**Robotic lawn mower for small gardens**

**Who and why**
- Owners of lawns up to 400 m² who want the grass kept short without mowing it themselves.
- It works unattended inside our boundary wire, up to 12 hours a day including charging.

**Performance**
- Cutting width 180 mm, cutter speed 2,800 rpm.
- Cutting height set by the user, at least from 25 to 50 mm.
- Climbs 35% slopes.
- Battery of the 20 V class. Runs 1.2 hours per charge at a mean draw of 30 W.

**Size and mass**
- At most 660 × 440 × 260 mm (length, width, height).
- At most 8.5 kg with battery, so one person can carry it.

**Must fit**
- Our charging station, entered nose first. It has two contact pins, each 6 mm thick, 42 mm apart on the inside and 110 mm above the ground. It supplies 20 V, 1.1 A.
- The mower must find its way in from 10 mm off line.

**Environment and safety**
- Outdoors in rain and sun, hosed down by owners: IP55.
- IEC 60335-2-107 for robotic mowers. This includes a manual stop on top, and a cutter that stops when the mower is lifted.
- Survives a 200 N blow on the stop control, 55 N sideways at the edge of the height control, and a 120 N push low on the nose.
- Drives into trees and furniture at full speed without harm to either.

**Business**
- 20,000 a year.
- Factory cost at most €150.
- We are a plastics moulder with hand assembly. We have no plastic welding and no paint line, so joints must come apart with a screwdriver and colours must be moulded in.
- Owners change blades themselves. Dealers change the battery.

**Design reasoning**

**What the lawn asks for**

1. **Thrust.** At the 8.5 kg limit the mower weighs 83.4 N. A 35% slope takes 83.4 × 0.33 = 28 N, and I add 8 N for rolling in grass. On two 200 mm wheels that is 36 × 0.1 / 2 = 1.8 N m each. The chosen gearmotor gives 2 N m rated and 4 N m peak. Wheels of 240 mm would need 2.2 N m and overload it.

2. **Energy.** 30 W × 1.2 h = 36 Wh. Five 18650 cells in series hold 45 Wh, so a run uses 80%. Ten cells would run twice as long, but the charger's 0.85 A would also need twice the time. The mowing hours per day stay the same and the cost rises, so five cells it is. A charge takes 2.5 / 0.85 = 2.9 h, and a 12-hour day holds three runs.

3. **Area.** At 33 rpm the mower moves at 0.35 m/s and sweeps 0.35 × 0.18 × 3,600 = about 225 m² an hour. Three runs sweep about 800 m², twice the lawn, which leaves room for overlap.

**Where wheels and blades go**

4. **Two driven rear wheels, two front casters.** A steered front axle needs a third actuator and a linkage, and can't turn on the spot. Here the speed difference between the wheels steers. The gearmotors lie on one axis. Each reaches 91 mm inward from its mounting face, which leaves 42 mm between them.

5. **One cutter on the centre line, 170 mm ahead of the axle.** Moved to one side it would trim closer to walls, but bring the blades closer to feet. In the middle, the blade tips stay 107 mm inside the flank and about 147 mm behind the nose. The price is an uncut strip along walls.

**Keeping water out of a machine with moving shafts**

6. **A sealed chassis under a separate shell.** Motors, main board and battery sit in a PP-GF30 tub. With no welding available, an ASA lid is held by twelve screws outside a sponge seal. The 5 mm sponge sits in a 3 mm groove, squeezed by 40%.

7. **Few openings.** Stop, lift and collision signals cross the walls by magnet and Hall sensor, without cables. Each axle runs in two sealed 6901 bearings behind a lip seal. A felt filter lets the chassis breathe when the cutter moves.

**Cutting height without a motor**

8. **Move the cutter, not the body.** Two cam ramps rise 20 mm in 72°, or 15.9 mm per radian. The cutter carrier and its bellows load them with about 11 N, which turns the dial back with 0.17 N m. Lifting the whole 7.5 kg body this way would give 1.2 N m, more than the two sprung balls hold (about 0.55 N m). A hand dial also saves a motor, which serves the cost aim.

9. **An acetal cup in a tall tower.** The cup slides on eight strips with 0.4 mm play a side. Warmed by 40 K, its 46.5 mm radius grows by about 0.2 mm, so it stays free. It only rests on the cam, so it can ride up over bumps.

10. **Direct drive and swinging blades.** 0.15 N m at 2,800 rpm is 44 W, within reach of a 52 mm brushless motor without gears. Three blades swing on shoulder screws and fold back when they hit a stone.

**Collisions**

11. **A shell on four rubber posts.** Separate bumper switches would each need a seal and would leave gaps at the corners. The whole shell moves instead, 10 mm each way, and one sensor reads it. At full speed 7.5 kg carries 0.45 J. Against an estimated 10 N/mm that is 9.5 mm of travel.

12. **Three outer mouldings.** Without paint, each colour is its own piece: a lime ASA shell that stands sunlight, and a bumper and rear trim in tough black PP.

**Docking**

13. **A wedge between the pins.** The tub's snout starts 8 mm wide and grows to 40 mm, so it centres itself between pins 42 mm apart. The two sprung contacts stand 45 mm across, and the pins press each in by about 1.6 mm. The contacts span heights of 101 to 121 mm, which covers the pins' 110 mm.

**Making, at 20,000 a year**

- Tub, battery hatch, wheel centres, cam bridge, blade shield: PP-GF30, injection moulded. The tub needs slides for the axle collars.
- Lid, shell, dial, stop button, breather hood: ASA, moulded.
- Bumper, trim, wheel covers, caster wheels: PP, moulded. Treads: TPE moulded over the wheel centres.
- Caster forks and blade disc: PA6-GF30. Cup, cam, spindle, caster bushes, ball sockets: acetal.
- Axle housings: PBT-GF30, moulded. Each bearing seat is bored in one chucking with the seal's seat or the gearbox's register, so that these line up.
- Axles: turned stainless 303. Cutter hub: turned aluminium.
- Blades: stamped, hardened and ground 420.
- Bellows and lid seal: moulded EPDM. Keypad: moulded silicone. Hatch gasket, battery pad, filter, window and dial cap: die cut.
- Caster stems and pins, stop pins and blade screws: headed stainless 304. Springs: coiled stainless 304. Charge contacts: stamped phosphor bronze.
- Bought: gearmotors, cutter motor, battery pack, bearings, seals, rubber mounts, ball studs, main switch, magnets and standard screws. The wheel motors are brushed, which serves the cost aim.

**Cables**

- Peak currents are 2 × 2 A for the wheels, 5 A for the cutter and 0.2 A for the rest: 9.2 A, under a 10 A fuse.
- The cutter lead climbs a groove in the cup, away from the cam, and has a loop for the height travel.
- The display lead is long enough to lay the lid beside the tub.
- The stop button has two channels. Either one cuts the cutter's supply and brakes both wheels without the controller.

**Assembly**

1. Build each axle, housing and gearmotor as a unit and push it in from outside. The tub's 47 mm bore for the housing lets the 42 mm gearbox through. Fit the casters from below.
2. Put the bellows in from below and the cutter unit from above. Then fit cam and bridge, follower pins and blade shield.
3. Fit charge contacts, main switch and boards. Close the finished lid with the dial turned to match the cam's two flats.
4. Fit battery and hatch, and snap the shell onto its ball studs.
5. Fit wheels, then disc and blades.

Service: one screw per blade, four for the battery hatch. The shell pulls off without tools.

**Check against the brief**

- 400 m²: swept area is enough on paper; coverage to be tested.
- Boundary wire: to be tested. Coils on a board across the nose sense it.
- Station supply: to be tested. Charging takes 0.85 × 20.8 = 18 W of its 22 W.
- 180 mm and 2,800 rpm: met. The blades' corners run at √(89.5² + 9²) = 90 mm radius, and the motor is rated at 2,800 rpm.
- Cutting height: met, 20 to 60 mm in 10 mm steps.
- 35% slope: torque met. Grip is to be tested: with an estimated two thirds of the weight on the rear wheels, it needs a friction of about 0.7. If wet grass gives less, the tread needs deeper lugs or the rear more weight.
- 20 V class battery: met.
- 1.2 h: met at the brief's 30 W, with 45 / 30 = 1.5 h from a new pack. Whether mowing draws no more is to be tested.
- Size: met, about 593 × 395 × 232 mm.
- Mass: met, 7.5 kg.
- IP55 and IEC 60335-2-107: to be tested, but the stop on lifting is missed at the tail. Lifting the tail alone leaves the casters on the ground, so the main board's tilt sensor has to catch it. It must ignore the 19° of a 35% slope, and by then the rear wheels are some 90 mm up and a hand fits under the running cutter. The tail needs its own lift sensor before release. The rear axles turn in housings fixed to the tub, so nothing there drops as a caster does: which part moves when they unload, how far, and how a sensor reads it through the wall has to be worked out.
- Docking from 10 mm off: to be tested. The nose window leaves about 12 mm beside each pin.
- 200 N on the stop: to be tested. The button's rim lands on the console after 5 mm.
- 55 N at the dial: to be tested. It makes 2 N m, which turns the dial onto its stops: two lugs meet the lid's detent towers with about 38 N each. The flats in the dial's hub and on the cam's end take the 2 N m only if the cam jams.
- 120 N on the nose: to be tested. Held steadily, it would push the shell 12 mm, past its 10 mm of free travel and onto the chassis. Where it lands, and whether that spot bears the other 20 N, must be worked out first.
- Full-speed collision: to be tested, with only 0.5 mm of travel in hand. That leaves out the wheels' push until the sensor stops them, 2 × 2 / 0.1 = 40 N at rated torque and up to twice that at peak. Travel and post stiffness have to be worked out with it.
- Joints: missed in part. Lid, hatch, skirts, blades and wheels come off with a screwdriver, because every screw has a cross recess or a slot; with hex sockets, blades and wheels would need hex keys. But ball studs and the charge contacts' pillars need a spanner, the axle circlips need pliers, the stop button hangs on pressed-in pins, and the window, filter, dial cap and magnets are bonded. For the buyer: may these stay?
- Colours: met, no paint is used.
- €150: not costed; pieces and assembly time must be priced before release. Five cells, brushed wheel motors and the hand dial serve it.
- Weakness: there is no friction brake. Shorted windings only slow a rolling mower, so gear friction has to hold it on a slope, with 28 × 0.1 / 2 = 1.4 N m a wheel. This is to be tested with the power off before release; if the mower creeps, the gearmotors need spring-applied brakes, which add cost. Their draw while driving, and their room in the 42 mm between the motors, must still be checked.

The model lacks the tail's lift sensor and any spring-applied brakes.

design.py (build123d, millimetres) builds the pieces and their assembly, and ends with product, the parts list, where each made piece names the folder of its shop programs. Its other words: bodies: what moves as one, the first standing still; joins: how the copies of a body hold; joints: a tree, each at 0 in the pose drawn; holds_by: the pair that keeps a setting, or hand, or load; lifted: off the floor for this move; stops: copies that meet at the end of a range; followers: pushed along until they touch; rolls: how it runs on the floor; springs: their two ends; cables: drawn only; order: each copy with the way it comes from, and how far; show: about six seconds of the product at work; along: threaded on before the wire is fixed; yearly: how many are made in a year; spec: the ratings, loads, sizes and flows of such a product; drives: what moves each axis. Part 1 of 3:

FILE: design.py
"""Robotic lawn mower, 180 mm cut, 20 V. The nose points to -y; the origin lies on the ground under the rear axle."""
import functools
import math

from build123d import *


WALL = 3
PILOT, BOSS_D, CLEAR = 2.7, 8, 3.9  # for 3.5 mm thread-forming screws
BIG_PILOT, BIG_CLEAR = 3.45, 4.7  # for 4.2 mm thread-forming screws
SMALL_PILOT, SMALL_BOSS_D = 2.3, 6.5  # for 2.9 mm thread-forming screws

# Top shell: its character lines on the left half, from nose to tail
SHELL_ROWS = [
    # opening x y, crest x y z, crown at a third and two thirds, belt x y z, haunch, edge x y z
    ((0, -235), (0, -280, 201), (9, 9), (0, -396, 141), 0, (0, -398, 130)),
    ((27, -235), (44, -279, 201), (9, 9), (38, -394, 141), 0, (38, -396, 130)),
    ((52, -229), (82, -264, 203), (11, 11), (69, -389, 142), 0, (70, -392, 130)),
    ((64, -208), (96, -220, 211), (15, 16), (91, -381, 142), 0, (93, -386, 130)),
    ((67, -190), (97, -198, 214), (8, 9), (121, -365, 143), 0, (123, -371, 130)),
    ((68, -173), (98, -180, 216), (7, 8), (151, -327, 143), 0, (154, -332, 130)),
    ((69, -157), (98, -162, 218), (6, 8), (168, -280, 144), 0, (170, -282, 130)),
    ((69, -141), (98, -145, 219), (6, 8), (170, -244, 149), 0, (174, -245, 130)),
    ((69, -125), (98, -128, 221), (5, 7), (163, -211, 163), 0, (176, -212, 130)),
    ((69, -109), (98, -111, 222), (4, 5), (157, -177, 176), 0, (177, -179, 129)),
    ((69, -92), (98, -93, 223), (4, 4), (157, -136, 183), 0, (179, -145, 127)),
    ((69, -74), (98, -74, 223), (3, 3), (161, -104, 188), 0, (184, -118, 133)),
    ((68, -56), (98, -54, 224), (3, 3), (161, -77, 199), 1, (184, -95, 176)),
    ((68, -37), (97, -32, 224), (2, 2), (155, -44, 214), 1, (183, -54, 210)),
    ((67, -17), (95, -6, 225), (2, 2), (149, 2, 224), 2, (183, 3, 224)),
    ((65, 4), (92, 22, 225), (3, 3), (143, 50, 219), 1, (183, 59, 210)),
    ((61, 22), (86, 47, 225), (5, 5), (135, 92, 203), 0, (183, 101, 174)),
    ((54, 35), (78, 67, 224), (6, 6), (125, 122, 184), 0, (181, 122, 133)),
    ((45, 41), (68, 79, 223), (7, 7), (111, 142, 170), 0, (152, 136, 130)),
    ((33, 43), (54, 84, 223), (8, 7), (92, 154, 164), 0, (110, 158, 128)),
    ((17, 44), (30, 86, 223), (8, 7), (54, 163, 162), 0, (60, 168, 127)),
    ((0, 44), (0, 87, 223), (8, 7), (0, 166, 161), 0, (0, 171, 127)),
]
SHOULDER = 3  # the row that carries the shoulder crease
OPENING_Y, OPENING_Z, OPENING_RISE, OPENING_LIP = -95, 205, 0.055, 6
FRONT_SEAM, NOSE_SEAM, NOSE_STEP = 138, 126, (58, 80)
REAR_SEAM, TAIL_SEAM, TAIL_STEP = 150, 135, (100, 116)
ARCH_Y, ARCH_R, ARCH_X = 3, 118, 168
GATE_X = 184.3  # a small land for the gate ahead of each arch

# Bumper: facet x y z, foot x y and the rib's height, under the first rows of the shell
BUMPER_ROWS = [
    ((0, -400, 112), (0, -403), 4), ((38, -398, 112), (39, -401), 4), ((71, -393, 112), (72, -396), 4),
    ((94, -387, 111), (96, -390), 4), ((125, -372, 110), (129, -375), 5), ((158, -333, 109), (164, -336), 5),
    ((179, -282, 108), (185, -283), 5), ((183, -248, 111), (189, -248), 5), ((184, -214, 120), (191, -214), 5),
    ((185, -179, 119), (192, -179), 5), ((186, -143, 120), (193, -143), 1), ((186, -116, 127), (193, -114), 1),
    ((186, -95, 130), (193, -86), 1),
]
BUMPER_END = (184, -97)
RIB_ROOT_Z, RIB_NOSE_Z, BUMPER_FOOT = 59, 52, 40
NOSE_WINDOW = [(36, 78), (42, 100), (35, 123)]
# Rear trim, from the middle out: top x y, waist x y, ledge x y z
TRIM_ROWS = [
    ((0, 167), (0, 171), (0, 185, 108)), ((56, 164), (58, 168), (58, 182, 108)), ((97, 155), (104, 159), (104, 175, 106)),
    ((130, 139), (135, 145), (137, 160, 106)), ((160, 123), (163, 130), (166, 141, 113)), ((179, 115), (181, 119), (183, 126, 121)),
    ((183, 104), (184, 105), (186, 107, 122)), ((183, 96), (184, 93), (186, 91, 122)),
]
TRIM_WAIST_Z, TRIM_FOOT = 133, 81
TRIM_HEM = [(106, TRIM_FOOT), (135, 93), (165, 103), (200, 121)]
TRIM_PANEL_W, TRIM_PANEL_Z = 184, 115
# Tabs: x, y, height of the seam, way to the wall in degrees from +x
BUMPER_TABS = [(50, -383, NOSE_SEAM, -90), (104, -362, FRONT_SEAM, -62), (154, -276, FRONT_SEAM, -12), (157, -170, FRONT_SEAM, 0)]
TRIM_TABS = [(40, 154, TAIL_SEAM, 88), (128, 124, REAR_SEAM, 62)]
TAB_W, TAB_T, NOSE_HEEL, NOSE_SHELF = 16, 4, -367, -389

# Chassis
TUB_W, TUB_FRONT, TUB_REAR, TUB_R, TUB_DRAFT = 256, -338, 118, 45, 1.5
TUB_Y, TUB_L = (TUB_FRONT + TUB_REAR) / 2, TUB_REAR - TUB_FRONT
RIM_Z, FLOOR_Z, SUMP_Z, SUMP_FRONT = 136, 95, 70, -44
FLANGE, FLANGE_T = 8, 6
CORD_D, GROOVE_W, GROOVE_DEPTH = 5, 5.4, 3
LID_EARS = [(62, -349, -90), (139, -250, 0), (139, -150, 0), (139, -55, 0), (139, 55, 0), (70, 129, 90)]
DECK_Z, CONSOLE_Z = 150, 188
CONSOLE_W, CONSOLE_FRONT, CONSOLE_REAR, CONSOLE_R = 162, -252, 62, 44
SNOUT_W, SNOUT_Y, SNOUT_Z, SNOUT_CAP, SNOUT_TIP, SNOUT_RAKE = 40, -378, 86, 10, 8, 30
GUARD_X, GUARD_Y, GUARD_Z = 114, -244, 48
POSTS = [(104, -186), (104, 62)]
POST_D, POST_H, POST_PLATE, POST_THREAD, POST_STUD, SHELL_FLOAT = 20, 20, 2, 6, 8, 10
BALL_D, STUD_H, STUD_THREAD, SOCKET_T, SOCKET_SCREWS = 10, 11, 6, 2.5, (-13, 13)
SOCKET_Z, SOCKET_BEAD, SOCKET_MOUTH = DECK_Z + POST_H + STUD_H + BALL_D / 2, -6.9, -8.5
VENT_Y, VENT, VENT_TOP, FILTER_T = 88, (60, 20), 159, 3
HOOD, HOOD_Z, HOOD_T, HOOD_HEM, HOOD_SCREWS = (94, 36), 166, 2, -13, (-40, 40)
SWITCH_AT, SWITCH_D, SWITCH_H, SWITCH_TABS, SWITCH_THROW = (104, 48), 20, 26, (-3.5, 3.5), 10
BUMP_Y, BUMP_Z, BUMP_MAGNET = -308, 154, (10, 5)
CONTACT_X, CONTACT_Z, CONTACT_T, CONTACT_H, CONTACT_CORNER, STUD_HOLE = 36, 111, 0.4, 20, 2, 4.3
CONTACT_FOOT, CONTACT_LEAF, CONTACT_TIP, CONTACT_R, CONTACT_BENDS = (4, 17), 10.5, 7, 2, (119, -64)
PILLAR_FLATS, PILLAR_H, PILLAR_STUD, PILLAR_TAP, THIN_NUT_T, SMALL_GLAND = 8, 8, 12, 6.5, 2, 0.75

# Battery bay
BAY_Y, BAY_W, BAY_L, BAY_ROOF = 68, 112, 76, 97.5
PACK = (92, 68, 22)
HATCH_W, HATCH_L, HATCH_GAP, GASKET_T = 148, 90, 2.5, 4
HATCH_SCREWS = [(x, BAY_Y + y) for x in (-66, 66) for y in (-26, 26)]
GASKET_HOLE_D, FOAM, FOAM_X = 7.5, (60, 50, 8), -16
PACK_SOCKET, PACK_SOCKET_X = (13, 10, 7), 28.5

# Boards
BOARD_T = 1.6
MAIN_BOARD, MAIN_AT = (180, 84), (0, BAY_Y, 108)
MAIN_HOLES = [(-83, -35), (83, -35), (-83, 32), (83, 32), (0, -4)]
FRONT_BOARD, FRONT_AT = (214, 24), (0, -308, 131)
FRONT_HOLES = [(-76, 0), (76, 0), (-18, 0)]
PANEL_BOARD, PANEL_AT = (100, 132), (0, -50, 176 - BOARD_T)
PANEL_HOLES = [(-45, -61), (45, -61), (-41, -22), (41, -22), (-45, 61), (45, 61)]

# Drive
WHEEL_D, WHEEL_X, TREAD_W, TREAD_R, RIM_R, LUGS = 200, 159, 33.5, 92, 87, 22
AXLE_Z, WEB_Z, LUG_SPLIT = WHEEL_D / 2, 26, 15
COVER_R, COVER_Z, STAR_R, STAR_PHASE, STAR_DEPTH = 88, 36, 76, 60, 7
SPOKE = [(23, 9.5), (80, 2.6)]  # along and across a spoke: root and tip
STAR_WINDOW = [(27, 15), (67, 10), (62, 24), (30, 32)]
PEG_R, PEG_TURN, BEAD_R, BEAD_Z, BARBS = 60, 40, 84.1, 29, 10
GEARBOX_X, GEARBOX_D, GEARBOX_PCD, GEARBOX_PILOT_D, TANG = 112, 42, 35, 25, 4.8
SPIGOT_D, SPIGOT_L, HOUSING_L, HOUSING_FLANGE_T = 47, 28, 46, 4
HOUSING_SCREWS = [(a, b) for a in (-31, 31) for b in (-17, 17)]
AXLE_D, BEARING_D, BEARING_W, BEARINGS_AT, SEAL_AT = 12, 24, 6, (14, 30), 40  # bearing 6901
SEAT_D, SHOULDER_D, SEAL_D, REGISTER_D, REGISTER_L, LEAD_IN = BEARING_D - 0.06, 21, 25, GEARBOX_PILOT_D + 0.04, 3, 0.5
AXLE_HEAD_D, AXLE_START, AXLE_SLOT, AXLE_SLOT_DEPTH = 15, 3, 5, 8
AXLE_FLATS, AXLE_FLATS_AT, AXLE_END, AXLE_TAP, AXLE_DRILL, AXLE_POINT = 8.5, 48, 70, 11, 14, 1.25
TRACK_D, AXLE_END_D = 11.95, 11  # the bearings pass over the seal's track, and the seal's lip over the flats
RING_AT, RING_GROOVE_D, RING_GROOVE_W = 36.1, 11.5, 1.1  # DIN 471 - 12

# Casters
CASTER_X, CASTER_Y, TRAIL, CASTER_D, CASTER_W, CASTER_DROP = 98, -308, 20, 70, 26, 4
STEM_D, STEM_FOOT, COLLAR_Z, COLLAR_D, STEM_GROOVE, STEM_TOP = 8, 76, 91, 13, 122, 125
BUSH_D, BUSH_L, BUSH_FLANGE, BUSH_EAR, EAR_TURN, CASTER_ROOF = 17, 23, 2, 24, 38, 128.5
FORK_Z, FORK_GAP, FORK_W, PIN_D, PIN_GROOVE, PIN_L = 74, 29, 36, 6, 37.2, 40
STEM_SEAT_D = 7.9
STEM_CLIP, PIN_CLIP = (7, 0.95), (5, 0.75)  # diameter and width of grooves to DIN 6799

# Cutter, drawn at the 40 mm setting
CUTTER_Y, CUT_D, CUT_Z, LIFT, FLOAT = -170, 180, 40, 20, 15
BLADE_L, BLADE_W, BLADE_T, BLADE_EYE, BLADE_HOLE, BLADE_BEVEL, BLADE_CORNER = 35, 18, 0.6, 8, 6.3, 15, 0.5
BLADE_SCREW, BLADE_CROSS = (-3.7, 7.6), (4.4, 0.9, 2)  # head and tip; length, width and depth of its cross recess
BLADE_R = math.sqrt((CUT_D / 2) ** 2 - (BLADE_W / 2) ** 2) - BLADE_L + BLADE_EYE
DISC_D, DISC_Z, INSERT_TOP, INSERT_D, INSERT_FLANGE = 150, 41, 8, 6, (8, 1)
HUB_PILOT_D, HUB_FLANGE_D, HUB_BOSS_D, HUB_LEVELS, HUB_PCD, HUB_SET_Z = 14, 34, 20, (-2.5, 6, 13), 26, 9.5
SHAFT_D, SHAFT_FLAT, MOTOR_D, MOTOR_L, MOTOR_PCD = 8, 3.3, 52, 45, 36
CUP_R, CUP_Z, CUP_TOP, KEY_W, FOLLOWER_Z = 46.5, 60, 150, 10, 145
SHIELD_R, SHIELD_Z, SHIELD_HEM, SHIELD_FOOT, SHIELD_PCD, SHIELD_TEETH = 99, 58.8, CUT_Z + 6, CUT_Z - 2, 71, 30
BELLOWS_WEB, BELLOWS_BEAD_R, BELLOWS_BEAD = 1, 44.5, (1.4, 0.4, 1.7)  # the bead's foot, its flat, and its height with the web
FRONT_SKIDS, REAR_SKIDS = (126, 126, 112, 112, 126, 118), (120, 120, 120, 120, 120, 118)  # reach from the middle outward; the short ones clear the casters
TOWER_R, TOWER_TOP, TOWER_WAIST, GUIDE_TOP, GUIDE_PLAY, WELL_R, WELL_ROOF = 47.3, 178, 117.5, 160, 0.4, 70.5, 116
CAM_R, CAM_CORE_R, CAM_FOOT, CAM_WELL_Z, CAM_TOP, DIAL_TURN = 36.5, 30, 114, 158, 165.5, 72
BRIDGE_Z, BRIDGE_TOP, BRIDGE_W, BRIDGE_R, BRIDGE_TURN, CAM_CLIP = 166, 172, 18, 60, 135, (9, 1.15)
BRIDGE_SCREWS = [(side * BRIDGE_R, 0) for side in (1, -1)]
DOG_D, DOG_FLAT, DOG_FOOT, DOG_TOP, DOG_CHAMFER = 10, 3.4, 174.5, 182, 1
SPINDLE_D, SPINDLE_SEAT, SPINDLE_TOP, SPINDLE_FLAT, SPINDLE_FLANGE_T = 11, 196, 204, 3.8, 2.5
DETENT_R, DETENT_Z, DETENT_TOWER_D, NOTCH = 26.3, 200, 8.8, (2.7, 2.7)
DETENTS = [(0, CUTTER_Y + side * DETENT_R) for side in (1, -1)]
LEAD_D, LEAD_R, LEAD_BEND, LEAD_GROOVE, LEAD_WINDOW, LEAD_TURN = 5, 42.8, 15, (92, 131.5), 16, 40

# Controls
DIAL_D, DIAL_FOOT, DIAL_TOP, DIAL_RIBS, DIAL_CAP_D, DIAL_CAP_T, TICKS = 72, 189.5, 212, 36, 50, 0.8, 10
DISPLAY, DISPLAY_Y, WINDOW_T = (78, 24), -100, 1.5
KEYS_Y, KEYS_X, KEY_D = -72, (-24, -8, 8, 24), 9
MAT = (68, 20)
STOP_Z, STOP_TOP, STOP_TRAVEL = 193, 231, 5
STOP_BASE = [(24, -42), (35, 16)]
STOP_CROWN = [(21, -39), (30, 9)]
STOP_WING, STOP_GROOVES = (45, -41), 8
STOP_PINS, STOP_MAGNET, STOP_PIN_D, STOP_PIN_HEAD = [(-14, -15), (14, -15)], (0, -27), 6, (8.2, 2)
STOP_MAGNET_Z, STOP_BOSS_Z, STOP_SEAT_Z, STOP_ROOF = 185.8, 217.5, 227.5, STOP_TOP - 2.5
STOP_GUIDE, STOP_PLUG_Z, STOP_SEAT_D, GUIDE_HOLE_D = (166, 212), 154, 5.9, 14.5
GUIDE_HOLES = [(x, y - PANEL_AT[1]) for x, y in STOP_PINS]
STOP_SPRING, DETENT_SPRING = (15.4, 1, STOP_ROOF - CONSOLE_Z), (4.8, 0.7, 8.9)  # outside, wire, fitted length
RAIN_Y, SEAL_WASHER_T, TERMINAL_T, TERMINAL_ARM, TERMINAL_L = 32, 0.8, 0.8, 7, 9  # the washer as squeezed
RAIN_PINS = [(-9, RAIN_Y), (9, RAIN_Y)]

LOW = (Align.CENTER, Align.CENTER, Align.MIN)
UP = Vector(0, 0, 1)


def tan(degrees):
    return math.tan(math.radians(degrees))


def polar(r, degrees, y=0):
    return r * math.cos(math.radians(degrees)), y + r * math.sin(math.radians(degrees))


def paired(places):
    """Each place on the left and on the right; a direction at its end is mirrored too."""
    return [p if side > 0 else (-p[0], *p[1:-1], 180 - p[-1] if len(p) > 2 else p[-1]) for p in places for side in (1, -1)]


def mirrored(half):
    return [*half, *((-x, y) for x, y in reversed(half))]


def peg(d, z0, z1, at=(0, 0), draft=0.6):
    """A round post, or the core of a hole: d across at z0, narrowing toward z1."""
    plane = Plane((*at, z0), x_dir=(1, 0, 0), z_dir=(0, 0, z1 - z0))
    if not draft:
        return Solid.make_cylinder(d / 2, abs(z1 - z0), plane)
    return Solid.make_cone(d / 2, d / 2 - abs(z1 - z0) * tan(draft), abs(z1 - z0), plane)


def drafted(face, z0, z1, draft):
    """A face of the XY plane, run from z0 to z1 and narrowing on its way."""
    face, way = face if face.normal_at().Z > 0 else -face, UP * abs(z1 - z0)
    body = Solid.extrude_taper(face, way, draft) if draft else Solid.extrude(face, way)
    return (body if z1 > z0 else body.mirror(Plane.XY)).translate(UP * z0)


def block(w, l, r, z0, z1, at=(0, 0), draft=1.0):
    """A box with round corners: w by l at z0, narrowing toward z1."""
    with BuildSketch() as plan:
        RectangleRounded(w, l, r)
    return drafted(plan.sketch.face(), z0, z1, draft).translate((*at, 0))


def rib(a, b, z0, z1, t=2.0, draft=0.6):
    """A drafted rib from a to b, t thick at its root z0."""
    a, b = Vector(a), Vector(b)
    side = UP.cross(b - a).normalized() * t / 2
    return drafted(Face(Wire.make_polygon([a - side, b - side, b + side, a + side])), z0, z1, draft)


def band(w, l, r, t, z0, z1, at=(0, 0)):
    """An upright ring t wide, inside a rectangle with round corners."""
    return block(w, l, r, z0, z1, at, 0) - block(w - 2 * t, l - 2 * t, r - t, z0, z1, at, 0)


def tapered(outline0, z0, outline1, z1):
    return Solid.make_loft([Wire.make_polygon([(x, y, z) for x, y in outline]) for outline, z in ((outline0, z0), (outline1, z1))], ruled=True)


def turned(profile, at=(0, 0)):
    """A body of revolution about an upright axis, from (r, z) corners."""
    return Solid.revolve(Face(Wire.make_polygon([(r, 0, z) for r, z in profile])), 360, Axis.Z).translate((*at, 0))


def across(outline, y0, y1):
    """An (x, z) outline run along y."""
    return Solid.extrude(Face(Wire.make_polygon([(x, y0, z) for x, z in outline])), (0, y1 - y0, 0))


def ring_of(shape, count, start=0):
    return [shape.rotate(Axis.Z, start + 360 * k / count) for k in range(count)]


def flip(p):
    return Vector(-p.X, p.Y, p.Z)


def heading(line, k):
    """The way a half line runs at its k-th point; it crosses the middle plane squarely."""
    if k == len(line) - 1:
        return (flip(line[-2]) - line[-2]) / 2 if abs(line[k].X) < 1e-6 else line[k] - line[-2]
    return (line[k + 1] - (line[k - 1] if k else flip(line[1]))) / 2


def faired(line):
    """The line with each point eased toward its neighbours."""
    padded = [flip(line[1]), *line, flip(line[-2])]
    return [(a + b * 2 + c) / 4 for a, b, c in zip(padded, padded[1:], padded[2:])]


def hoop(line, split=None, creased=False):
    """The closed wire through a half line and its mirror image."""
    last, halves = len(line) - 1, []
    for points in (line, [flip(p) for p in line]):
        halves.append([])
        for a, b in ((0, split), (split, last)) if split else ((0, last),):
            ways = [points[a + 1] - points[a] if creased and a else heading(points, a), points[b] - points[b - 1] if creased and b < last else heading(points, b)]
            halves[-1].append(Edge.make_spline(points[a:b + 1], ways, parameters=list(range(b - a + 1)), scale=False))
    return Wire([*halves[0], *([Edge.make_line(line[-1], flip(line[-1]))] if line[-1].X > 1e-6 else []), *reversed(halves[1])])


def inward(lines, bands, depth):
    """The lines of a skin moved in by depth, mitred at the creases between its bands; the first and last keep their height."""
    out = []
    for i, line in enumerate(lines):
        out.append([])
        for k, p in enumerate(line):
            falls = [lines[min(i + 1, b)][k] - lines[max(i - 1, a)][k] for a, b in bands if a <= i <= b]
            m, n = ((fall.cross(heading(line, k))).normalized() for fall in (falls[0], falls[-1]))
            move = Vector(m.X, m.Y) / (1 - m.Z ** 2) if i in (0, len(lines) - 1) else (m + n) / (1 + m.dot(n))
            out[-1].append(p - Vector(move.X if p.X > 1e-6 else 0, move.Y, move.Z) * depth)
    return out


def lofted(hoops, bands):
    faces = [face for a, b in bands for face in Shell.make_loft(hoops[a:b + 1], ruled=b - a == 1).faces()]
    return Solid(Shell([*faces, Face(hoops[0]), Face(hoops[-1])]))


def opening_height(y):
    return OPENING_Z + OPENING_RISE * (y - OPENING_Y)


@functools.cache
def shell_lines():
    """Lip, opening, crest, two crown lines, belt, haunch, edge and hem."""
    column = lambda i: [Vector(row[i]) for row in SHELL_ROWS]
    opening = [p + UP * opening_height(p.Y) for p in faired(column(0))]
    crest, belt, edge = faired(column(1)), column(3), column(5)
    crest = [Vector(p.X, p.Y, q.Z) for p, q in zip(crest, faired(crest))]
    crowns = []
    for third in (1, 2):
        rise = [UP * row[2][third - 1] for row in SHELL_ROWS]
        rise = rise[:SHOULDER + 2] + faired(rise)[SHOULDER + 2:]
        crowns.append([c + (b - c) * third / 3 + r for c, b, r in zip(crest, belt, rise)])
    middle = [(b + e) / 2 for b, e in zip(belt, edge)]
    swell = faired([UP * row[4] for row in SHELL_ROWS])
    haunch = [p + (edge[k] - belt[k]).cross(heading(middle, k)).normalized() * swell[k].Z for k, p in enumerate(middle)]
    out = lambda line, k: UP.cross(heading(line, k)).normalized() * -1
    lip = [p - out(opening, k) * 0.6 - UP * (OPENING_LIP + 2) for k, p in enumerate(opening)]
    hem = [Vector(p.X, p.Y, 110) + out(edge, k) * (p.Z - 110) * tan(2) for k, p in enumerate(edge)]
    return [lip, opening, crest, *crowns, belt, haunch, edge, hem]


@functools.cache
def shell_body(depth=0.0):
    """All that lies under the shell's skin, or under a face that deep inside it."""
    bands = [(0, 1), (1, 2), (2, 5), (5, 7), (7, 8)]
    lines = inward(shell_lines(), bands, depth)
    lines[0] = [Vector(p.X, p.Y, opening_height(p.Y) - OPENING_LIP - (0 if depth else 2)) for p in lines[0]]
    lines[-1] = [p - UP * depth for p in lines[-1]]
    return lofted([hoop(line, SHOULDER, i in (3, 4)) for i, line in enumerate(lines)], bands)


def skirt_body(lines, depth):
    """All that lies inside a skirt; its inner faces run past the open top, bottom and ends."""
    bands = [(i, i + 1) for i in range(len(lines) - 1)]
    lines = inward(lines, bands, depth)
    lines = [[*line[:-1], line[-1] + Vector(0, math.copysign(depth, -line[-1].Y))] for line in lines]
    lines[0], lines[-1] = [p + UP * depth / 10 for p in lines[0]], [p - UP * depth / 10 for p in lines[-1]]
    return lofted([hoop(line) for line in lines], bands)


@functools.cache
def bumper_body(depth=0.0):
    belt, edge, z = shell_lines()[5], shell_lines()[7], FRONT_SEAM + 1
    top = [e + (b - e) * (FRONT_SEAM - e.Z) / (b.Z - e.Z) + UP for b, e in zip(belt, edge[:len(BUMPER_ROWS) - 1])] + [Vector(*BUMPER_END, z)]
    foot = [Vector(*row[1], RIB_ROOT_Z) for row in BUMPER_ROWS]
    proud = lambda z, more: [Vector(p.X, p.Y, z) - UP.cross(heading(foot, k)).normalized() * (BUMPER_ROWS[k][2] + more) for k, p in enumerate(foot)]
    return skirt_body([top, [Vector(row[0]) for row in BUMPER_ROWS], foot, proud(RIB_NOSE_Z, 0), proud(BUMPER_FOOT - 2, 0.4)], depth)


@functools.cache
def trim_body(depth=0.0):
    ledge = [Vector(row[2]) for row in TRIM_ROWS]
    foot = [Vector(p.X, p.Y, TRIM_FOOT - 2) + UP.cross(heading(ledge, k)).normalized() * 0.8 for k, p in enumerate(ledge)]
    lines = [[Vector(*row[0], REAR_SEAM + 2) for row in TRIM_ROWS], [Vector(*row[1], TRIM_WAIST_Z) for row in TRIM_ROWS], ledge, foot]
    return skirt_body([[Vector(p.X, -p.Y, p.Z) for p in line] for line in lines], depth).rotate(Axis.Z, 180)


def arches(more=0.0):
    return [Solid.make_cylinder(ARCH_R + more, 100, Plane((side * ARCH_X, ARCH_Y, AXLE_Z), z_dir=(side, 0, 0))) for side in (1, -1)]


def under_seam(front, lift=0.0):
    """All that lies below the stepped seam at the nose or at the tail."""
    high, low, step = (FRONT_SEAM, NOSE_SEAM, NOSE_STEP) if front else (REAR_SEAM, TAIL_SEAM, TAIL_STEP)
    return across(mirrored([(step[0], low + lift), (step[1], high + lift), (280, high + lift), (280, 0)]), 0, -480 if front else 260)


def nose_window():
    """It narrows inward, through the wall and over the shelves behind it."""
    depth, lead = NOSE_SHELF + 1 - BUMPER_ROWS[0][1][1], 47
    with BuildSketch() as window:
        Polygon(*mirrored(NOSE_WINDOW), align=None)
        fillet(window.vertices(), 4)
        offset(amount=lead * tan(0.6))
    return Plane.XZ.offset(lead - BUMPER_ROWS[0][1][1]).location * drafted(window.sketch.face(), 0, -lead - depth, 0.6)


def under_trim_hem(lift=0.0):
    return across(mirrored([*((x, z + lift) for x, z in TRIM_HEM), (280, TRIM_HEM[-1][1] + lift), (280, 0)]), 20, 260)


def tabs(places, inside):
    """Screw tabs that stand in from a skirt's wall, just under the seam."""
    plates = [block(44, TAB_W, TAB_W / 2 - 0.1, z, z - TAB_T, (14, 0), 0).rotate(Axis.Z, way).translate((x, y, 0)) for x, y, z, way in paired(places)]
    return [solid for plate in plates for solid in (plate & inside).solids()]


def nose_braces():
    """Beside the window each tab runs back to a heel and stands on two webs, which take a knock on the bumper's foot; between them the wall is thicker and has two shelves."""
    x, under, (half, sill) = BUMPER_TABS[0][0], NOSE_SEAM - TAB_T, NOSE_WINDOW[0]
    strip = lambda x, t, rear: [(x - t / 2, -420), (x + t / 2, -420), (x + t / 2, rear), (x - t / 2, rear)]
    ledge = mirrored([(10, NOSE_SHELF - 1), (half - 3, -397), (half - 3, -420)])
    braces = [tapered(strip(0, 2 * x, NOSE_SHELF), NOSE_SEAM, strip(0, 2 * x - 0.1, NOSE_SHELF - 0.1), under + 0.5), tapered(ledge, sill + 0.4, ledge, sill - WALL)]
    braces.append(tapered(strip(0, 2 * x - TAB_W + 3.6, -380), under + 1, strip(0, 2 * x - TAB_W + 3.6, -380), BUMPER_FOOT) - bumper_body(TAB_T))
    for side in (1, -1):
        braces.append(tapered(strip(side * x, TAB_W - 0.2, NOSE_HEEL), NOSE_SEAM, strip(side * x, TAB_W - 0.3, NOSE_HEEL - 0.1), under))
        braces += [tapered(strip(side * x + off, 2.8, NOSE_HEEL - 0.5), under + 0.5, strip(side * x + off, 1.2, -390), BUMPER_FOOT + 2) for off in (1.8 - TAB_W / 2, TAB_W / 2 - 1.8)]
    return [solid for brace in braces for solid in (brace & bumper_body(WALL / 2)).solids()]


def make_top_shell():
    with BuildPart() as bosses:
        # Ribs on the bumper's heels, bosses for skirts and sockets, ribs that bear on the ball studs, and the magnet's post
        add([rib((x, BUMPER_TABS[0][1]), (x, NOSE_HEEL), NOSE_SEAM + 45, NOSE_SEAM, 2.8) for x in (BUMPER_TABS[0][0], -BUMPER_TABS[0][0])])
        for x, y, z, way in paired(BUMPER_TABS + TRIM_TABS):
            add([peg(BOSS_D + 0.4, z, 225, (x, y), -0.6), rib((x, y), Vector(x, y) + Vector(polar(40, way)), z + 45, z + 1, 2.4)])
            add(peg(BIG_PILOT + 0.1, z, 225, (x, y)), mode=Mode.SUBTRACT)
        for x, y in paired(POSTS):
            add([rib((x, y + SOCKET_SCREWS[0]), (x, y + SOCKET_SCREWS[1]), 230, SOCKET_Z, 2.6), rib((x - 8, y), (x + 8, y), 230, SOCKET_Z, 2.6)])
            for end in SOCKET_SCREWS:
                add(peg(BOSS_D + 0.4, SOCKET_Z, 230, (x, y + end), -0.6))
                add(peg(BIG_PILOT + 0.1, SOCKET_Z, 230, (x, y + end)), mode=Mode.SUBTRACT)
        add(peg(13.5, BUMP_Z, 200, (0, BUMP_Y), -0.6))
        add([peg(BUMP_MAGNET[0] + 0.2, BUMP_Z, BUMP_Z + BUMP_MAGNET[1], (0, BUMP_Y), 0), peg(9, BUMP_Z, 200, (0, BUMP_Y))], mode=Mode.SUBTRACT)
        add(shell_body(WALL / 2), mode=Mode.INTERSECT)
    with BuildPart() as shell:
        add(shell_body())
        add(shell_body(WALL), mode=Mode.SUBTRACT)
        add([under_seam(True), under_seam(False), *arches()], mode=Mode.SUBTRACT)
        add([across([(side * x, z) for x, z in ((GATE_X, FRONT_SEAM - 2), (GATE_X - 1, 240), (200, 240), (200, FRONT_SEAM - 2))], -140, -60) for side in (1, -1)], mode=Mode.SUBTRACT)
        add(bosses.part)
    return shell.part


def make_bumper_skirt():
    with BuildPart() as bumper:
        add(bumper_body())
        add(bumper_body(WALL), mode=Mode.SUBTRACT)
        add(under_seam(True).translate((0, -20, 0)) & Solid.make_box(600, 600, 200, Plane((-300, -600, BUMPER_FOOT))), mode=Mode.INTERSECT)
        add(tabs(BUMPER_TABS[1:], bumper_body(WALL / 2)) + nose_braces())
        add([*arches(), nose_window()], mode=Mode.SUBTRACT)
        add([peg(BIG_CLEAR, z, z - TAB_T, (x, y), 0) for x, y, z, _ in paired(BUMPER_TABS)], mode=Mode.SUBTRACT)
    return bumper.part


def trim_panel(depth):
    """What lies over the sunk panel in the tail, down to that depth."""
    return across(mirrored([(TRIM_PANEL_W / 2 - 2, TRIM_PANEL_Z), (TRIM_PANEL_W / 2, TRIM_WAIST_Z - 3)]), 150, 260) - trim_body(depth)


def make_rear_trim():
    with BuildPart() as trim:
        add(trim_body())
        add(trim_body(WALL), mode=Mode.SUBTRACT)
        add(under_seam(False), mode=Mode.INTERSECT)
        add([under_trim_hem(), *arches()], mode=Mode.SUBTRACT)
        add(trim_panel(1), mode=Mode.SUBTRACT)
        add(tabs(TRIM_TABS, trim_body(WALL / 2)))
        add([peg(BIG_CLEAR, z, z - TAB_T, (x, y), 0) for x, y, z, _ in paired(TRIM_TABS)], mode=Mode.SUBTRACT)
    return trim.part


def tub_room(less, floor, sump):
    """The tub's outside drawn in by less: a shallow tray with a deep sump at the rear."""
    size = (TUB_W - 2 * less, TUB_L - 2 * less, TUB_R - less)
    deep = block(*size, RIM_Z, sump, (0, TUB_Y), TUB_DRAFT)
    step = block(400, 400, 5, sump - 1, floor, (0, SUMP_FRONT + less - 200), 3)
    return deep - step


def on_axle(shape, side):
    """From the axle's frame (z outward from the gearbox face) to one side of the tub."""
    return axle_place(side) * shape


def axle_place(side, z=0.0):
    return Plane((side * (GEARBOX_X + z), 0, AXLE_Z), x_dir=(0, side, 0), z_dir=(side, 0, 0)).location


def contact_place(side):
    """On the tub's front wall, z pointing out of it."""
    y = TUB_FRONT + (RIM_Z - CONTACT_Z) * tan(TUB_DRAFT)
    return Plane((side * CONTACT_X, y, CONTACT_Z), x_dir=(-side, 0, 0), z_dir=(0, -1, -tan(TUB_DRAFT))).location


def stud_hole(side, length):
    """The hole of a charge pillar's stud, with the gland of its O-ring."""
    hole = Solid.make_cylinder(STUD_HOLE / 2, length, Plane((side * CONTACT_X, TUB_FRONT + 5, CONTACT_Z), z_dir=(0, -1, 0)))
    gland = contact_place(side) * peg(6.4, 0.5, -SMALL_GLAND, draft=5)
    return hole + gland + Solid.make_cylinder(3.4, length - 4, Plane((side * CONTACT_X, TUB_FRONT + 0.4, CONTACT_Z), z_dir=(0, -1, 0)))


def collar_bore():
    """The seat of an axle housing, with the recess of its O-ring."""
    r, recess = SPIGOT_D / 2, SPIGOT_L - 2.7
    return turned([(0, 8), (r, 8), (r + 0.2, recess), (r + 1.6, recess), (r + 1.6, SPIGOT_L), (0, SPIGOT_L)])


def flange_outline(z0, z1, draft):
    """The rim of tub and lid, with its screw ears."""
    with BuildSketch() as plan:
        with Locations((0, TUB_Y)):
            RectangleRounded(TUB_W + 2 * FLANGE, TUB_L + 2 * FLANGE, TUB_R + FLANGE)
        for x, y, way in paired(LID_EARS):
            with Locations(Location((x, y), way) * Pos(-4, 0)):
                RectangleRounded(20, 12, 4)
    return drafted(plan.sketch.face(), z0, z1, draft)


def board_posts(at, holes, floor):
    """Posts under a board, and their cores: a pilot from above and a lightening hole from below."""
    places = [(at[0] + x, at[1] + y) for x, y in holes]
    posts = [peg(SMALL_BOSS_D, at[2], floor + 1, p, -0.8) for p in places]
    return posts, [core for p in places for core in (peg(SMALL_PILOT + 0.05, at[2], at[2] - 11, p, 0.3), peg(4, floor, at[2] - 13.5, p))]


def ear_turn(side):
    """The way a caster bush's ear points: forward and inward, clear of the fork."""
    return 270 - side * EAR_TURN


def bush_screw(side):
    x, y = polar(BUSH_EAR, ear_turn(side), CASTER_Y)
    return x + side * CASTER_X, y


def snout_plan(less):
    """The snout from above, that much smaller: a wedge, which steers the nose between the station's pins."""
    shoulder = SNOUT_Y + (SNOUT_W - SNOUT_TIP) / 2 * tan(SNOUT_RAKE)
    with BuildSketch() as plan:
        Polygon(*mirrored([(SNOUT_TIP / 2, SNOUT_Y), (SNOUT_W / 2, shoulder), (SNOUT_W / 2, TUB_FRONT + SNOUT_CAP)]), align=None)
        fillet(plan.vertices(), WALL + 1)
        if less:
            offset(amount=-less)
    return plan.sketch.face()


def make_chassis_tub():
    cutter, bay, wall_x = (0, CUTTER_Y), (0, BAY_Y), TUB_W / 2 - WALL + 0.5 - GEARBOX_X
    with BuildPart() as tub:
        add(tub_room(0, FLOOR_Z, SUMP_Z))
        add(flange_outline(RIM_Z, RIM_Z - FLANGE_T, 1))
        # The snout parts the station's two pins; its flanks are open behind the cap, and the contacts' tips lie inside them
        nose, reach = (0, TUB_FRONT), 2 * (TUB_FRONT - SNOUT_Y)
        snout = drafted(snout_plan(0), RIM_Z, SNOUT_Z, 1) - drafted(snout_plan(WALL), SNOUT_Z, RIM_Z - WALL, 0.6)
        snout -= block(reach, 2 * (TUB_FRONT - SNOUT_Y - SNOUT_CAP), 1, SNOUT_Z, CONTACT_Z + CONTACT_H / 2 + 2, nose, 0.6)
        add([snout & block(reach, reach, 1, RIM_Z, SNOUT_Z, (0, TUB_FRONT + 2.5 - reach / 2)), rib((0, SNOUT_Y + 2), (0, TUB_FRONT + 2.5), RIM_Z - 1, FLOOR_Z + 1, 2.8)])
        add(tub_room(WALL, FLOOR_Z + WALL, SUMP_Z + WALL), mode=Mode.SUBTRACT)
        # Groove for the lid seal
        add(band(TUB_W + 2 * GROOVE_W, TUB_L + 2 * GROOVE_W, TUB_R + GROOVE_W, GROOVE_W, RIM_Z, RIM_Z - GROOVE_DEPTH, (0, TUB_Y)), mode=Mode.SUBTRACT)
        # Floor ribs, blade guards, lid screw bosses
        ribs = [((side * (WELL_R + 1), CUTTER_Y), (side * (TUB_W / 2 - 2.5), CUTTER_Y)) for side in (1, -1)]
        ribs += [((-TUB_W / 2 + 2.5, y), (TUB_W / 2 - 2.5, y)) for y in (-262, -78)] + [((x, TUB_FRONT + 2.5), (x, -261.5)) for x in (-56, 56)]
        ribs += [((x, -262.5), (x, SUMP_FRONT - 2)) for x in (-84, 84)]
        add([rib(a, b, FLOOR_Z + 1, FLOOR_Z + 12) for a, b in ribs])
        add([rib((x, GUARD_Y), (x, SUMP_FRONT - 6), FLOOR_Z + 1, GUARD_Z, 3.4) for x in (-GUARD_X, GUARD_X)])
        add([peg(BOSS_D, RIM_Z - 2, RIM_Z - 15, (x, y)) for x, y, _ in paired(LID_EARS)])
        add([peg(PILOT + 0.05, RIM_Z, RIM_Z - 12.5, (x, y), 0.3) for x, y, _ in paired(LID_EARS)], mode=Mode.SUBTRACT)
        # Guide tower of the cutter, in the well of its bellows
        add(peg(2 * (WELL_R + WALL), FLOOR_Z + 1, WELL_ROOF + WALL, cutter, 1))
        add(peg(2 * WELL_R, FLOOR_Z, WELL_ROOF, cutter, 1), mode=Mode.SUBTRACT)
        r = TOWER_R
        add(turned([(0, FLOOR_Z), (r + 2.75, FLOOR_Z), (r + 3, WELL_ROOF + 1), (r + 3.5, WELL_ROOF + 2), (r + 2.9, TOWER_TOP), (0, TOWER_TOP)], cutter))
        add(turned([(0, FLOOR_Z), (r + 0.25, FLOOR_Z), (r, TOWER_WAIST), (r + 0.6, TOWER_TOP), (0, TOWER_TOP)], cutter), mode=Mode.SUBTRACT)
        # A ring round the tower squeezes the bellows' cuff by a sixth
        add(turned([(r + 5.4, WELL_ROOF + 1), (r + 7.6, WELL_ROOF + 1), (r + 7.5, WELL_ROOF - 5), (r + 6, WELL_ROOF - 5), (r + 5.45, WELL_ROOF - 4.3)], cutter))
        # Eight greased strips guide the acetal cup and leave it room to grow when warm; slots take its keys, its lead and the cam's bridge
        guide = [(CUP_R + GUIDE_PLAY, -1), (r + 1.5, -2.5), (r + 1.5, 2.5), (CUP_R + GUIDE_PLAY, 1)]
        add([strip.translate((*cutter, 0)) for strip in ring_of(tapered(guide, FLOOR_Z, guide, GUIDE_TOP), 8, 22.5)])
        slot_floor = 2 * FOLLOWER_Z - CUP_TOP - LIFT
        add([rib(polar(r - 6, a, CUTTER_Y), polar(r + 8, a, CUTTER_Y), TOWER_TOP + 1, slot_floor, KEY_W + 1.6) for a in (90, 270)], mode=Mode.SUBTRACT)
        add(rib((r - 6, CUTTER_Y + LEAD_D), (r + 8, CUTTER_Y + LEAD_D), TOWER_TOP + 1, WELL_ROOF + WALL, LEAD_WINDOW + 3), mode=Mode.SUBTRACT)
        for a in (BRIDGE_TURN, BRIDGE_TURN + 180):
            posts, cores = board_posts((0, 0, BRIDGE_Z), [polar(BRIDGE_R, a, CUTTER_Y)], WELL_ROOF)
            add([*posts, rib(polar(r + 2, a, CUTTER_Y), polar(BRIDGE_R - 2, a, CUTTER_Y), WELL_ROOF + 1, BRIDGE_Z - 1, 2.6)])
            add([*cores, rib(polar(r - 6, a, CUTTER_Y), polar(r + 8, a, CUTTER_Y), TOWER_TOP + 1, BRIDGE_Z, BRIDGE_W + 0.7)], mode=Mode.SUBTRACT)
        # Ribs that keep the charge contacts and their pillars from turning
        add([rib((x, TUB_FRONT + 2), (x, TUB_FRONT - FLANGE + 0.2), RIM_Z - FLANGE_T + 1, CONTACT_Z - CONTACT_H / 2) for x, _ in paired([(CONTACT_X + PILLAR_FLATS / 2 + 1, 0)])])
        # Caster towers, closed at the top
        for side in (1, -1):
            at = side * CASTER_X, CASTER_Y
            add([peg(BUSH_D + 6, FLOOR_Z + 1, CASTER_ROOF + 2, at), *(rib(at, Vector(at) + Vector(polar(17, a)), FLOOR_Z + 1, FLOOR_Z + BUSH_L) for a in (0, 90, 180, 270))])
            add(peg(BOSS_D, FLOOR_Z + 1, FLOOR_Z + 15, bush_screw(side)))
            add([peg(BUSH_D, FLOOR_Z, CASTER_ROOF, at), peg(PILOT + 0.05, FLOOR_Z, FLOOR_Z + 12.5, bush_screw(side), 0.3)], mode=Mode.SUBTRACT)
        # Battery bay, open from below
        add(block(BAY_W + 2 * WALL, BAY_L + 2 * WALL, 3 + WALL, SUMP_Z + 1, BAY_ROOF + WALL, bay))
        add([peg(BOSS_D, SUMP_Z + 1, SUMP_Z + 14, at) for at in HATCH_SCREWS])
        add(block(BAY_W, BAY_L, 3, SUMP_Z, BAY_ROOF, bay), mode=Mode.SUBTRACT)
        add(block(FOAM[0] + 4, FOAM[1] + 4, 6, BAY_ROOF + 1, BAY_ROOF - 2.5, (FOAM_X, BAY_Y)))
        add(block(FOAM[0] - 0.2, FOAM[1] - 0.2, 4, BAY_ROOF - 2.5, BAY_ROOF, (FOAM_X, BAY_Y)), mode=Mode.SUBTRACT)
        add([block(34, 14, 3, BAY_ROOF, BAY_ROOF + WALL, (PACK_SOCKET_X + 8.5, BAY_Y), 0), *(peg(PILOT + 0.05, SUMP_Z, SUMP_Z + 11.5, at, 0.3) for at in HATCH_SCREWS)], mode=Mode.SUBTRACT)
        # Hole of the main switch, board posts
        add(peg(SWITCH_D + 0.2, SUMP_Z, SUMP_Z + WALL, SWITCH_AT, 0), mode=Mode.SUBTRACT)
        for posts, cores in (board_posts(FRONT_AT, FRONT_HOLES, FLOOR_Z), board_posts(MAIN_AT, MAIN_HOLES[:4], SUMP_Z)):
            add(posts)
            add(cores, mode=Mode.SUBTRACT)
        middle = (0, BAY_Y + MAIN_HOLES[4][1])
        add(peg(SMALL_BOSS_D, MAIN_AT[2], BAY_ROOF + 1, middle, -0.8))
        add(peg(SMALL_PILOT + 0.05, MAIN_AT[2], BAY_ROOF + 1.5, middle, 0.3), mode=Mode.SUBTRACT)
        # Collars and bosses for the axle housings, holes for the charge pillars
        for side in (1, -1):
            add([on_axle(s, side) for s in (peg(SPIGOT_D + 8.6, wall_x, SPIGOT_L), *(peg(BOSS_D + 0.6, wall_x, SPIGOT_L, at) for at in HOUSING_SCREWS))])
            add([on_axle(s, side) for s in (collar_bore(), *(peg(PILOT + 0.05, SPIGOT_L, SPIGOT_L - 11.5, at, 0.3) for at in HOUSING_SCREWS))], mode=Mode.SUBTRACT)
            add(stud_hole(side, 10), mode=Mode.SUBTRACT)
    return tub.part


def lid_room(less):
    """The lid's deck and console, drawn in by less."""
    size = (TUB_W - 7 - 2 * less, TUB_L - 7 - 2 * less, TUB_R - 3.5 - less)
    console = (CONSOLE_W - 2 * less, CONSOLE_REAR - CONSOLE_FRONT - 2 * less, CONSOLE_R - less)
    with BuildPart() as room:
        add(block(*size, RIM_Z, DECK_Z - less, (0, TUB_Y), 5))
        add(block(*console, DECK_Z - less, CONSOLE_Z - less, (0, (CONSOLE_REAR + CONSOLE_FRONT) / 2), 5))
        fillet([e for z in (DECK_Z, CONSOLE_Z) for f in room.faces().filter_by(Plane.XY).filter_by_position(Axis.Z, z - less - 0.1, z - less + 0.1) for e in f.outer_wire().edges()], 4.5 - less)
    return room.part


def vent_way(more):
    return block(VENT[0] + 2 * more, VENT[1] + 2 * more, 2 + more, DECK_Z - WALL, VENT_TOP, (0, VENT_Y))


def make_chassis_lid():
    dial, under = (0, CUTTER_Y), CONSOLE_Z - WALL
    room, outside = lid_room(WALL), lid_room(0)
    with BuildPart() as lid:
        add([flange_outline(RIM_Z, RIM_Z + WALL, 1), outside])
        # Lip that centres it in the tub
        add(block(TUB_W - 6.8, TUB_L - 6.8, TUB_R - 3.4, RIM_Z, RIM_Z - 3, (0, TUB_Y), 5))
        add([room, block(TUB_W - 13, TUB_L - 13, TUB_R - 6.5, RIM_Z, RIM_Z - 3, (0, TUB_Y), 0)], mode=Mode.SUBTRACT)
        # Dial bearing, and the detents' towers, which are also the dial's stops
        add([peg(SPINDLE_D + 7.6, under + 1, SPINDLE_SEAT, dial), *(peg(DETENT_TOWER_D, under + 1, DETENT_Z - 0.8, at) for at in DETENTS)])
        add([peg(SPINDLE_D + 0.45, under, SPINDLE_SEAT, dial), peg(SPINDLE_D + 2.4, SPINDLE_SEAT - 2.1, SPINDLE_SEAT, dial, 0), *(peg(5.4, DETENT_Z, CONSOLE_Z, at) for at in DETENTS)], mode=Mode.SUBTRACT)
        # Height ticks, and the drip ridge ahead of the display
        add([rib(polar(DIAL_D / 2 + 1.5, a, CUTTER_Y), polar(DIAL_D / 2 + 6.5, a, CUTTER_Y), under + 1, CONSOLE_Z + 0.6, 2.4) for a in range(90, 450, 360 // TICKS)])
        add(block(70, 2.4, 1, under + 1, CONSOLE_Z + 1.2, (0, DISPLAY_Y - 19)))
        add(block(*DISPLAY, 4, CONSOLE_Z, CONSOLE_Z - WINDOW_T, (0, DISPLAY_Y), 0), mode=Mode.SUBTRACT)
        add(block(DISPLAY[0] - 14, DISPLAY[1] - 7, 2, CONSOLE_Z, under, (0, DISPLAY_Y), 0), mode=Mode.SUBTRACT)
        # Guides of the stop button's pins, which reach down through the display board and end in plugged pockets
        (foot, top), bore = STOP_GUIDE, STOP_PIN_D / 2 + 0.15
        for at in STOP_PINS:
            add([peg(12.4, under + 1, top, at), peg(13.1, under + 1, STOP_PLUG_Z, at)])
            add(turned([(0, STOP_PLUG_Z), (4.55, STOP_PLUG_Z), (4.42, foot), (bore + 0.25, foot), (bore, top - 2.5), (bore, top), (0, top)], at), mode=Mode.SUBTRACT)
        # Chimney of the breather, with a grille under its filter and two bosses for its hood
        add([block(VENT[0] + 2 * WALL, VENT[1] + 2 * WALL, 5, DECK_Z - 1, VENT_TOP, (0, VENT_Y)), *(peg(SMALL_BOSS_D, HOOD_Z, DECK_Z - 1, (x, VENT_Y), -0.6) for x in HOOD_SCREWS)])
        add([vent_way(0), *(peg(SMALL_PILOT + 0.05, HOOD_Z, HOOD_Z - 11, (x, VENT_Y), 0.3) for x in HOOD_SCREWS)], mode=Mode.SUBTRACT)
        add([peg(3.6, DECK_Z - WALL, HOOD_Z - 13.5, (x, VENT_Y)) for x in HOOD_SCREWS], mode=Mode.SUBTRACT)
        add([rib((x, VENT_Y - VENT[1] / 2 - 1), (x, VENT_Y + VENT[1] / 2 + 1), VENT_TOP, VENT_TOP - 5) for x in (-VENT[0] / 6, VENT[0] / 6)])
        # A closed well lets the button's magnet down to the board; its collar keeps rain out
        well_floor = STOP_MAGNET_Z - STOP_TRAVEL - 0.5
        add([peg(15.4, under + 1, well_floor - 2, STOP_MAGNET), peg(15.4, under + 1, CONSOLE_Z + 4, STOP_MAGNET)])
        add(peg(11.2, CONSOLE_Z + 4, well_floor, STOP_MAGNET), mode=Mode.SUBTRACT)
        # Groove that squeezes the keypad's rim by a fifth, blind bosses of the shell's posts
        add(band(MAT[0] - 0.8, MAT[1] - 0.8, 3.6, 1.6, under, under + 1.8, (0, KEYS_Y)), mode=Mode.SUBTRACT)
        add([peg(POST_THREAD + 7.4, DECK_Z - 2, DECK_Z - POST_STUD - 3.5, at) for at in paired(POSTS)])
        add([peg(POST_THREAD + 1, DECK_Z, DECK_Z - POST_STUD - 1.2, at, 0) for at in paired(POSTS)], mode=Mode.SUBTRACT)
        # Recesses of the rain pins' seals, ribs that hold their nuts, bosses of the display board
        add([peg(5, CONSOLE_Z, CONSOLE_Z - SEAL_WASHER_T, at, 0) for at in RAIN_PINS], mode=Mode.SUBTRACT)
        add([rib((-13, RAIN_Y + y), (13, RAIN_Y + y), under + 1, under - 2.5, 1.6) for y in (-3.75, 3.75)])
        bosses = [(x, PANEL_AT[1] + y) for x, y in PANEL_HOLES]
        add([peg(SMALL_BOSS_D, under + 1, PANEL_AT[2] + BOARD_T, at) for at in bosses])
        add([peg(SMALL_PILOT + 0.05, PANEL_AT[2] + BOARD_T, under + 0.5, at, 0.3) for at in bosses], mode=Mode.SUBTRACT)
        holes = [(CLEAR, RIM_Z, (x, y)) for x, y, _ in paired(LID_EARS)]
        holes += [(KEY_D + 0.6, under, (x, KEYS_Y)) for x in KEYS_X] + [(3.1, under, at) for at in RAIN_PINS]
        add([peg(d, z, z + WALL, at, 0) for d, z, at in holes], mode=Mode.SUBTRACT)
    return lid.part

def make_lid_seal():
    """A ring of soft closed-cell EPDM sponge in the tub's groove; it follows the lid between the screws without bowing it."""
    with BuildPart() as seal:
        with BuildSketch(Plane.XY.offset(-CORD_D / 2)):
            RectangleRounded(TUB_W + GROOVE_W + CORD_D, TUB_L + GROOVE_W + CORD_D, TUB_R + (GROOVE_W + CORD_D) / 2)
            RectangleRounded(TUB_W + GROOVE_W - CORD_D, TUB_L + GROOVE_W - CORD_D, TUB_R + (GROOVE_W - CORD_D) / 2, mode=Mode.SUBTRACT)
        extrude(amount=CORD_D)
        fillet(seal.edges().filter_by(Plane.XY), 2.2)
    return seal.part


def make_breather_filter():
    """Water-repellent, self-adhesive polyester felt. It passes 0.6 litres a second at 200 Pa, so the air that the bellows moves holds the carrier back with 3 N at most."""
    with BuildPart() as pad:
        with BuildSketch():
            RectangleRounded(VENT[0] + 2 * WALL, VENT[1] + 2 * WALL, 5)
        extrude(amount=FILTER_T)
    return pad.part


def hood_room(less):
    return block(HOOD[0] - 2 * less, HOOD[1] - 2 * less, 8 - less, HOOD_HEM, HOOD_T - less)


def make_breather_hood():
    """Keeps rain and hose water off the filter; air enters under its skirt. z = 0 lies on the bosses."""
    with BuildPart() as hood:
        add(hood_room(0))
        add([hood_room(HOOD_T), *(peg(3.2, 0, HOOD_T, (x, 0), 0) for x in HOOD_SCREWS)], mode=Mode.SUBTRACT)
    return hood.part


def make_battery_hatch():
    """Its tray holds the pack; z = 0 is the tub's underside."""
    screws = [(x, y - BAY_Y) for x, y in HATCH_SCREWS]
    with BuildPart() as hatch:
        add(block(HATCH_W, HATCH_L, 6, -HATCH_GAP, -HATCH_GAP - WALL))
        add(block(PACK[0] + 5.4, PACK[1] + 5.4, 3, -HATCH_GAP, 9))
        add(block(PACK[0] + 1.2, PACK[1] + 1.2, 1, 9, -HATCH_GAP), mode=Mode.SUBTRACT)
        add([rib((x, -PACK[1] / 2 - 1), (x, PACK[1] / 2 + 1), -HATCH_GAP - 1, 0) for x in (-30, 0, 30)])
        add([peg(GASKET_HOLE_D - 0.5, -HATCH_GAP, 0, at, 0) for at in screws])
        add([peg(CLEAR, 0, -HATCH_GAP - WALL, at, 0) for at in screws], mode=Mode.SUBTRACT)
    return hatch.part


def make_hatch_gasket():
    """Closed-cell EPDM foam, soft enough not to bow the hatch."""
    with BuildPart() as gasket:
        with BuildSketch():
            RectangleRounded(HATCH_W, HATCH_L, 6)
            RectangleRounded(BAY_W + 1, BAY_L + 1, 3, mode=Mode.SUBTRACT)
            with Locations([(x, y - BAY_Y) for x, y in HATCH_SCREWS]):
                Circle(GASKET_HOLE_D / 2, mode=Mode.SUBTRACT)
        extrude(amount=GASKET_T)
    return gasket.part


def make_battery_pad():
    with BuildPart() as pad:
        with BuildSketch():
            RectangleRounded(FOAM[0], FOAM[1], 4)
        extrude(amount=FOAM[2])
    return pad.part


def make_axle_housing():
    """z runs outward from the gearbox face, where a bored register takes the gearbox's pilot and an O-ring seals round each screw."""
    seat, tube, (inner, outer), top = SEAT_D / 2, BEARING_D / 2 + 2.5, BEARINGS_AT, SPIGOT_L + HOUSING_FLANGE_T
    with BuildPart() as housing:
        add(block(76, SPIGOT_D + 9, 9, SPIGOT_L, top))
        add(peg(SPIGOT_D, SPIGOT_L, 0))
        add(peg(SPIGOT_D - 4.6, top, 3.5), mode=Mode.SUBTRACT)
        add(peg(2 * tube + 0.3, 3, HOUSING_L))
        add([r.rotate(Axis.Z, a) for a in range(0, 360, 90) for r in [rib((tube - 1.5, 0), (SPIGOT_D / 2 - 1.2, 0), 3, top - 1, 2.4)]])
        with BuildSketch(Plane.XZ):
            Polygon((0, 0), (REGISTER_D / 2 + LEAD_IN, 0), (REGISTER_D / 2, LEAD_IN), (REGISTER_D / 2, REGISTER_L), (seat + 0.28, REGISTER_L), (seat + 0.15, inner - 1), (seat, inner),
                    (seat, inner + BEARING_W), (SHOULDER_D / 2 - 0.1, inner + BEARING_W), (SHOULDER_D / 2, outer), (seat, outer), (seat, SEAL_AT), (SEAL_D / 2, SEAL_AT),
                    (SEAL_D / 2, HOUSING_L - LEAD_IN), (SEAL_D / 2 + LEAD_IN, HOUSING_L), (0, HOUSING_L), align=None)
        revolve(axis=Axis.Z, mode=Mode.SUBTRACT)
        add([hole for d, depth in ((3.3, 3.5), (5.7, SMALL_GLAND)) for hole in ring_of(peg(d, 0, depth, (GEARBOX_PCD / 2, 0), 0), 4, 45)], mode=Mode.SUBTRACT)
        add([peg(CLEAR + 0.2, SPIGOT_L, top, at, 0) for at in HOUSING_SCREWS], mode=Mode.SUBTRACT)
    return housing.part


def axle_profile():
    r, ring, track, end = AXLE_D / 2 + 0.005, RING_GROOVE_D / 2, TRACK_D / 2, AXLE_END_D / 2
    return [(0, AXLE_START), (AXLE_HEAD_D / 2 - 0.5, AXLE_START), (AXLE_HEAD_D / 2, AXLE_START + 0.5), (AXLE_HEAD_D / 2, BEARINGS_AT[0]), (r, BEARINGS_AT[0]),
            (r, RING_AT), (ring, RING_AT), (ring, RING_AT + RING_GROOVE_W), (track, RING_AT + RING_GROOVE_W), (track, HOUSING_L), (end, AXLE_FLATS_AT - 0.5),
            (end, AXLE_END - 1), (end - 0.6, AXLE_END), (0, AXLE_END)]


def make_wheel_axle():
    """Its slot takes the gearbox's tang, its flats the wheel."""
    with BuildPart() as axle:
        with BuildSketch(Plane.XZ):
            Polygon(*axle_profile(), align=None)
        revolve(axis=Axis.Z)
        with Locations((0, 0, AXLE_START)):
            Box(20, AXLE_SLOT, AXLE_SLOT_DEPTH, align=LOW, mode=Mode.SUBTRACT)
        with Locations([(0, side * (AXLE_FLATS / 2 + 2), AXLE_FLATS_AT) for side in (1, -1)]):
            Box(20, 4, 30, align=LOW, mode=Mode.SUBTRACT)
        add(turned([(0, AXLE_END), (2.5, AXLE_END), (2.5, AXLE_END - AXLE_TAP), (2.1, AXLE_END - AXLE_TAP), (2.1, AXLE_END - AXLE_DRILL), (0, AXLE_END - AXLE_DRILL - AXLE_POINT)]), mode=Mode.SUBTRACT)
    return axle.part


def rim_keys(z0, z1):
    """Ribs on the rim that key the tread."""
    return ring_of(rib((RIM_R - 1.5, 0), (RIM_R + 1.3, 0), z0, z1, 4), LUGS // 2)


def barb_windows():
    """Under each barb the web is open."""
    window = lambda inner, outer, w: [(BEAD_R + inner, -w), (BEAD_R + outer, -w), (BEAD_R + outer, w), (BEAD_R + inner, w)]
    return ring_of(tapered(window(-3.2, 0.4, 5), WEB_Z - WALL - 1, window(-2.6, 0.26, 4.4), BEAD_Z + 1.2), BARBS, 180 / BARBS)
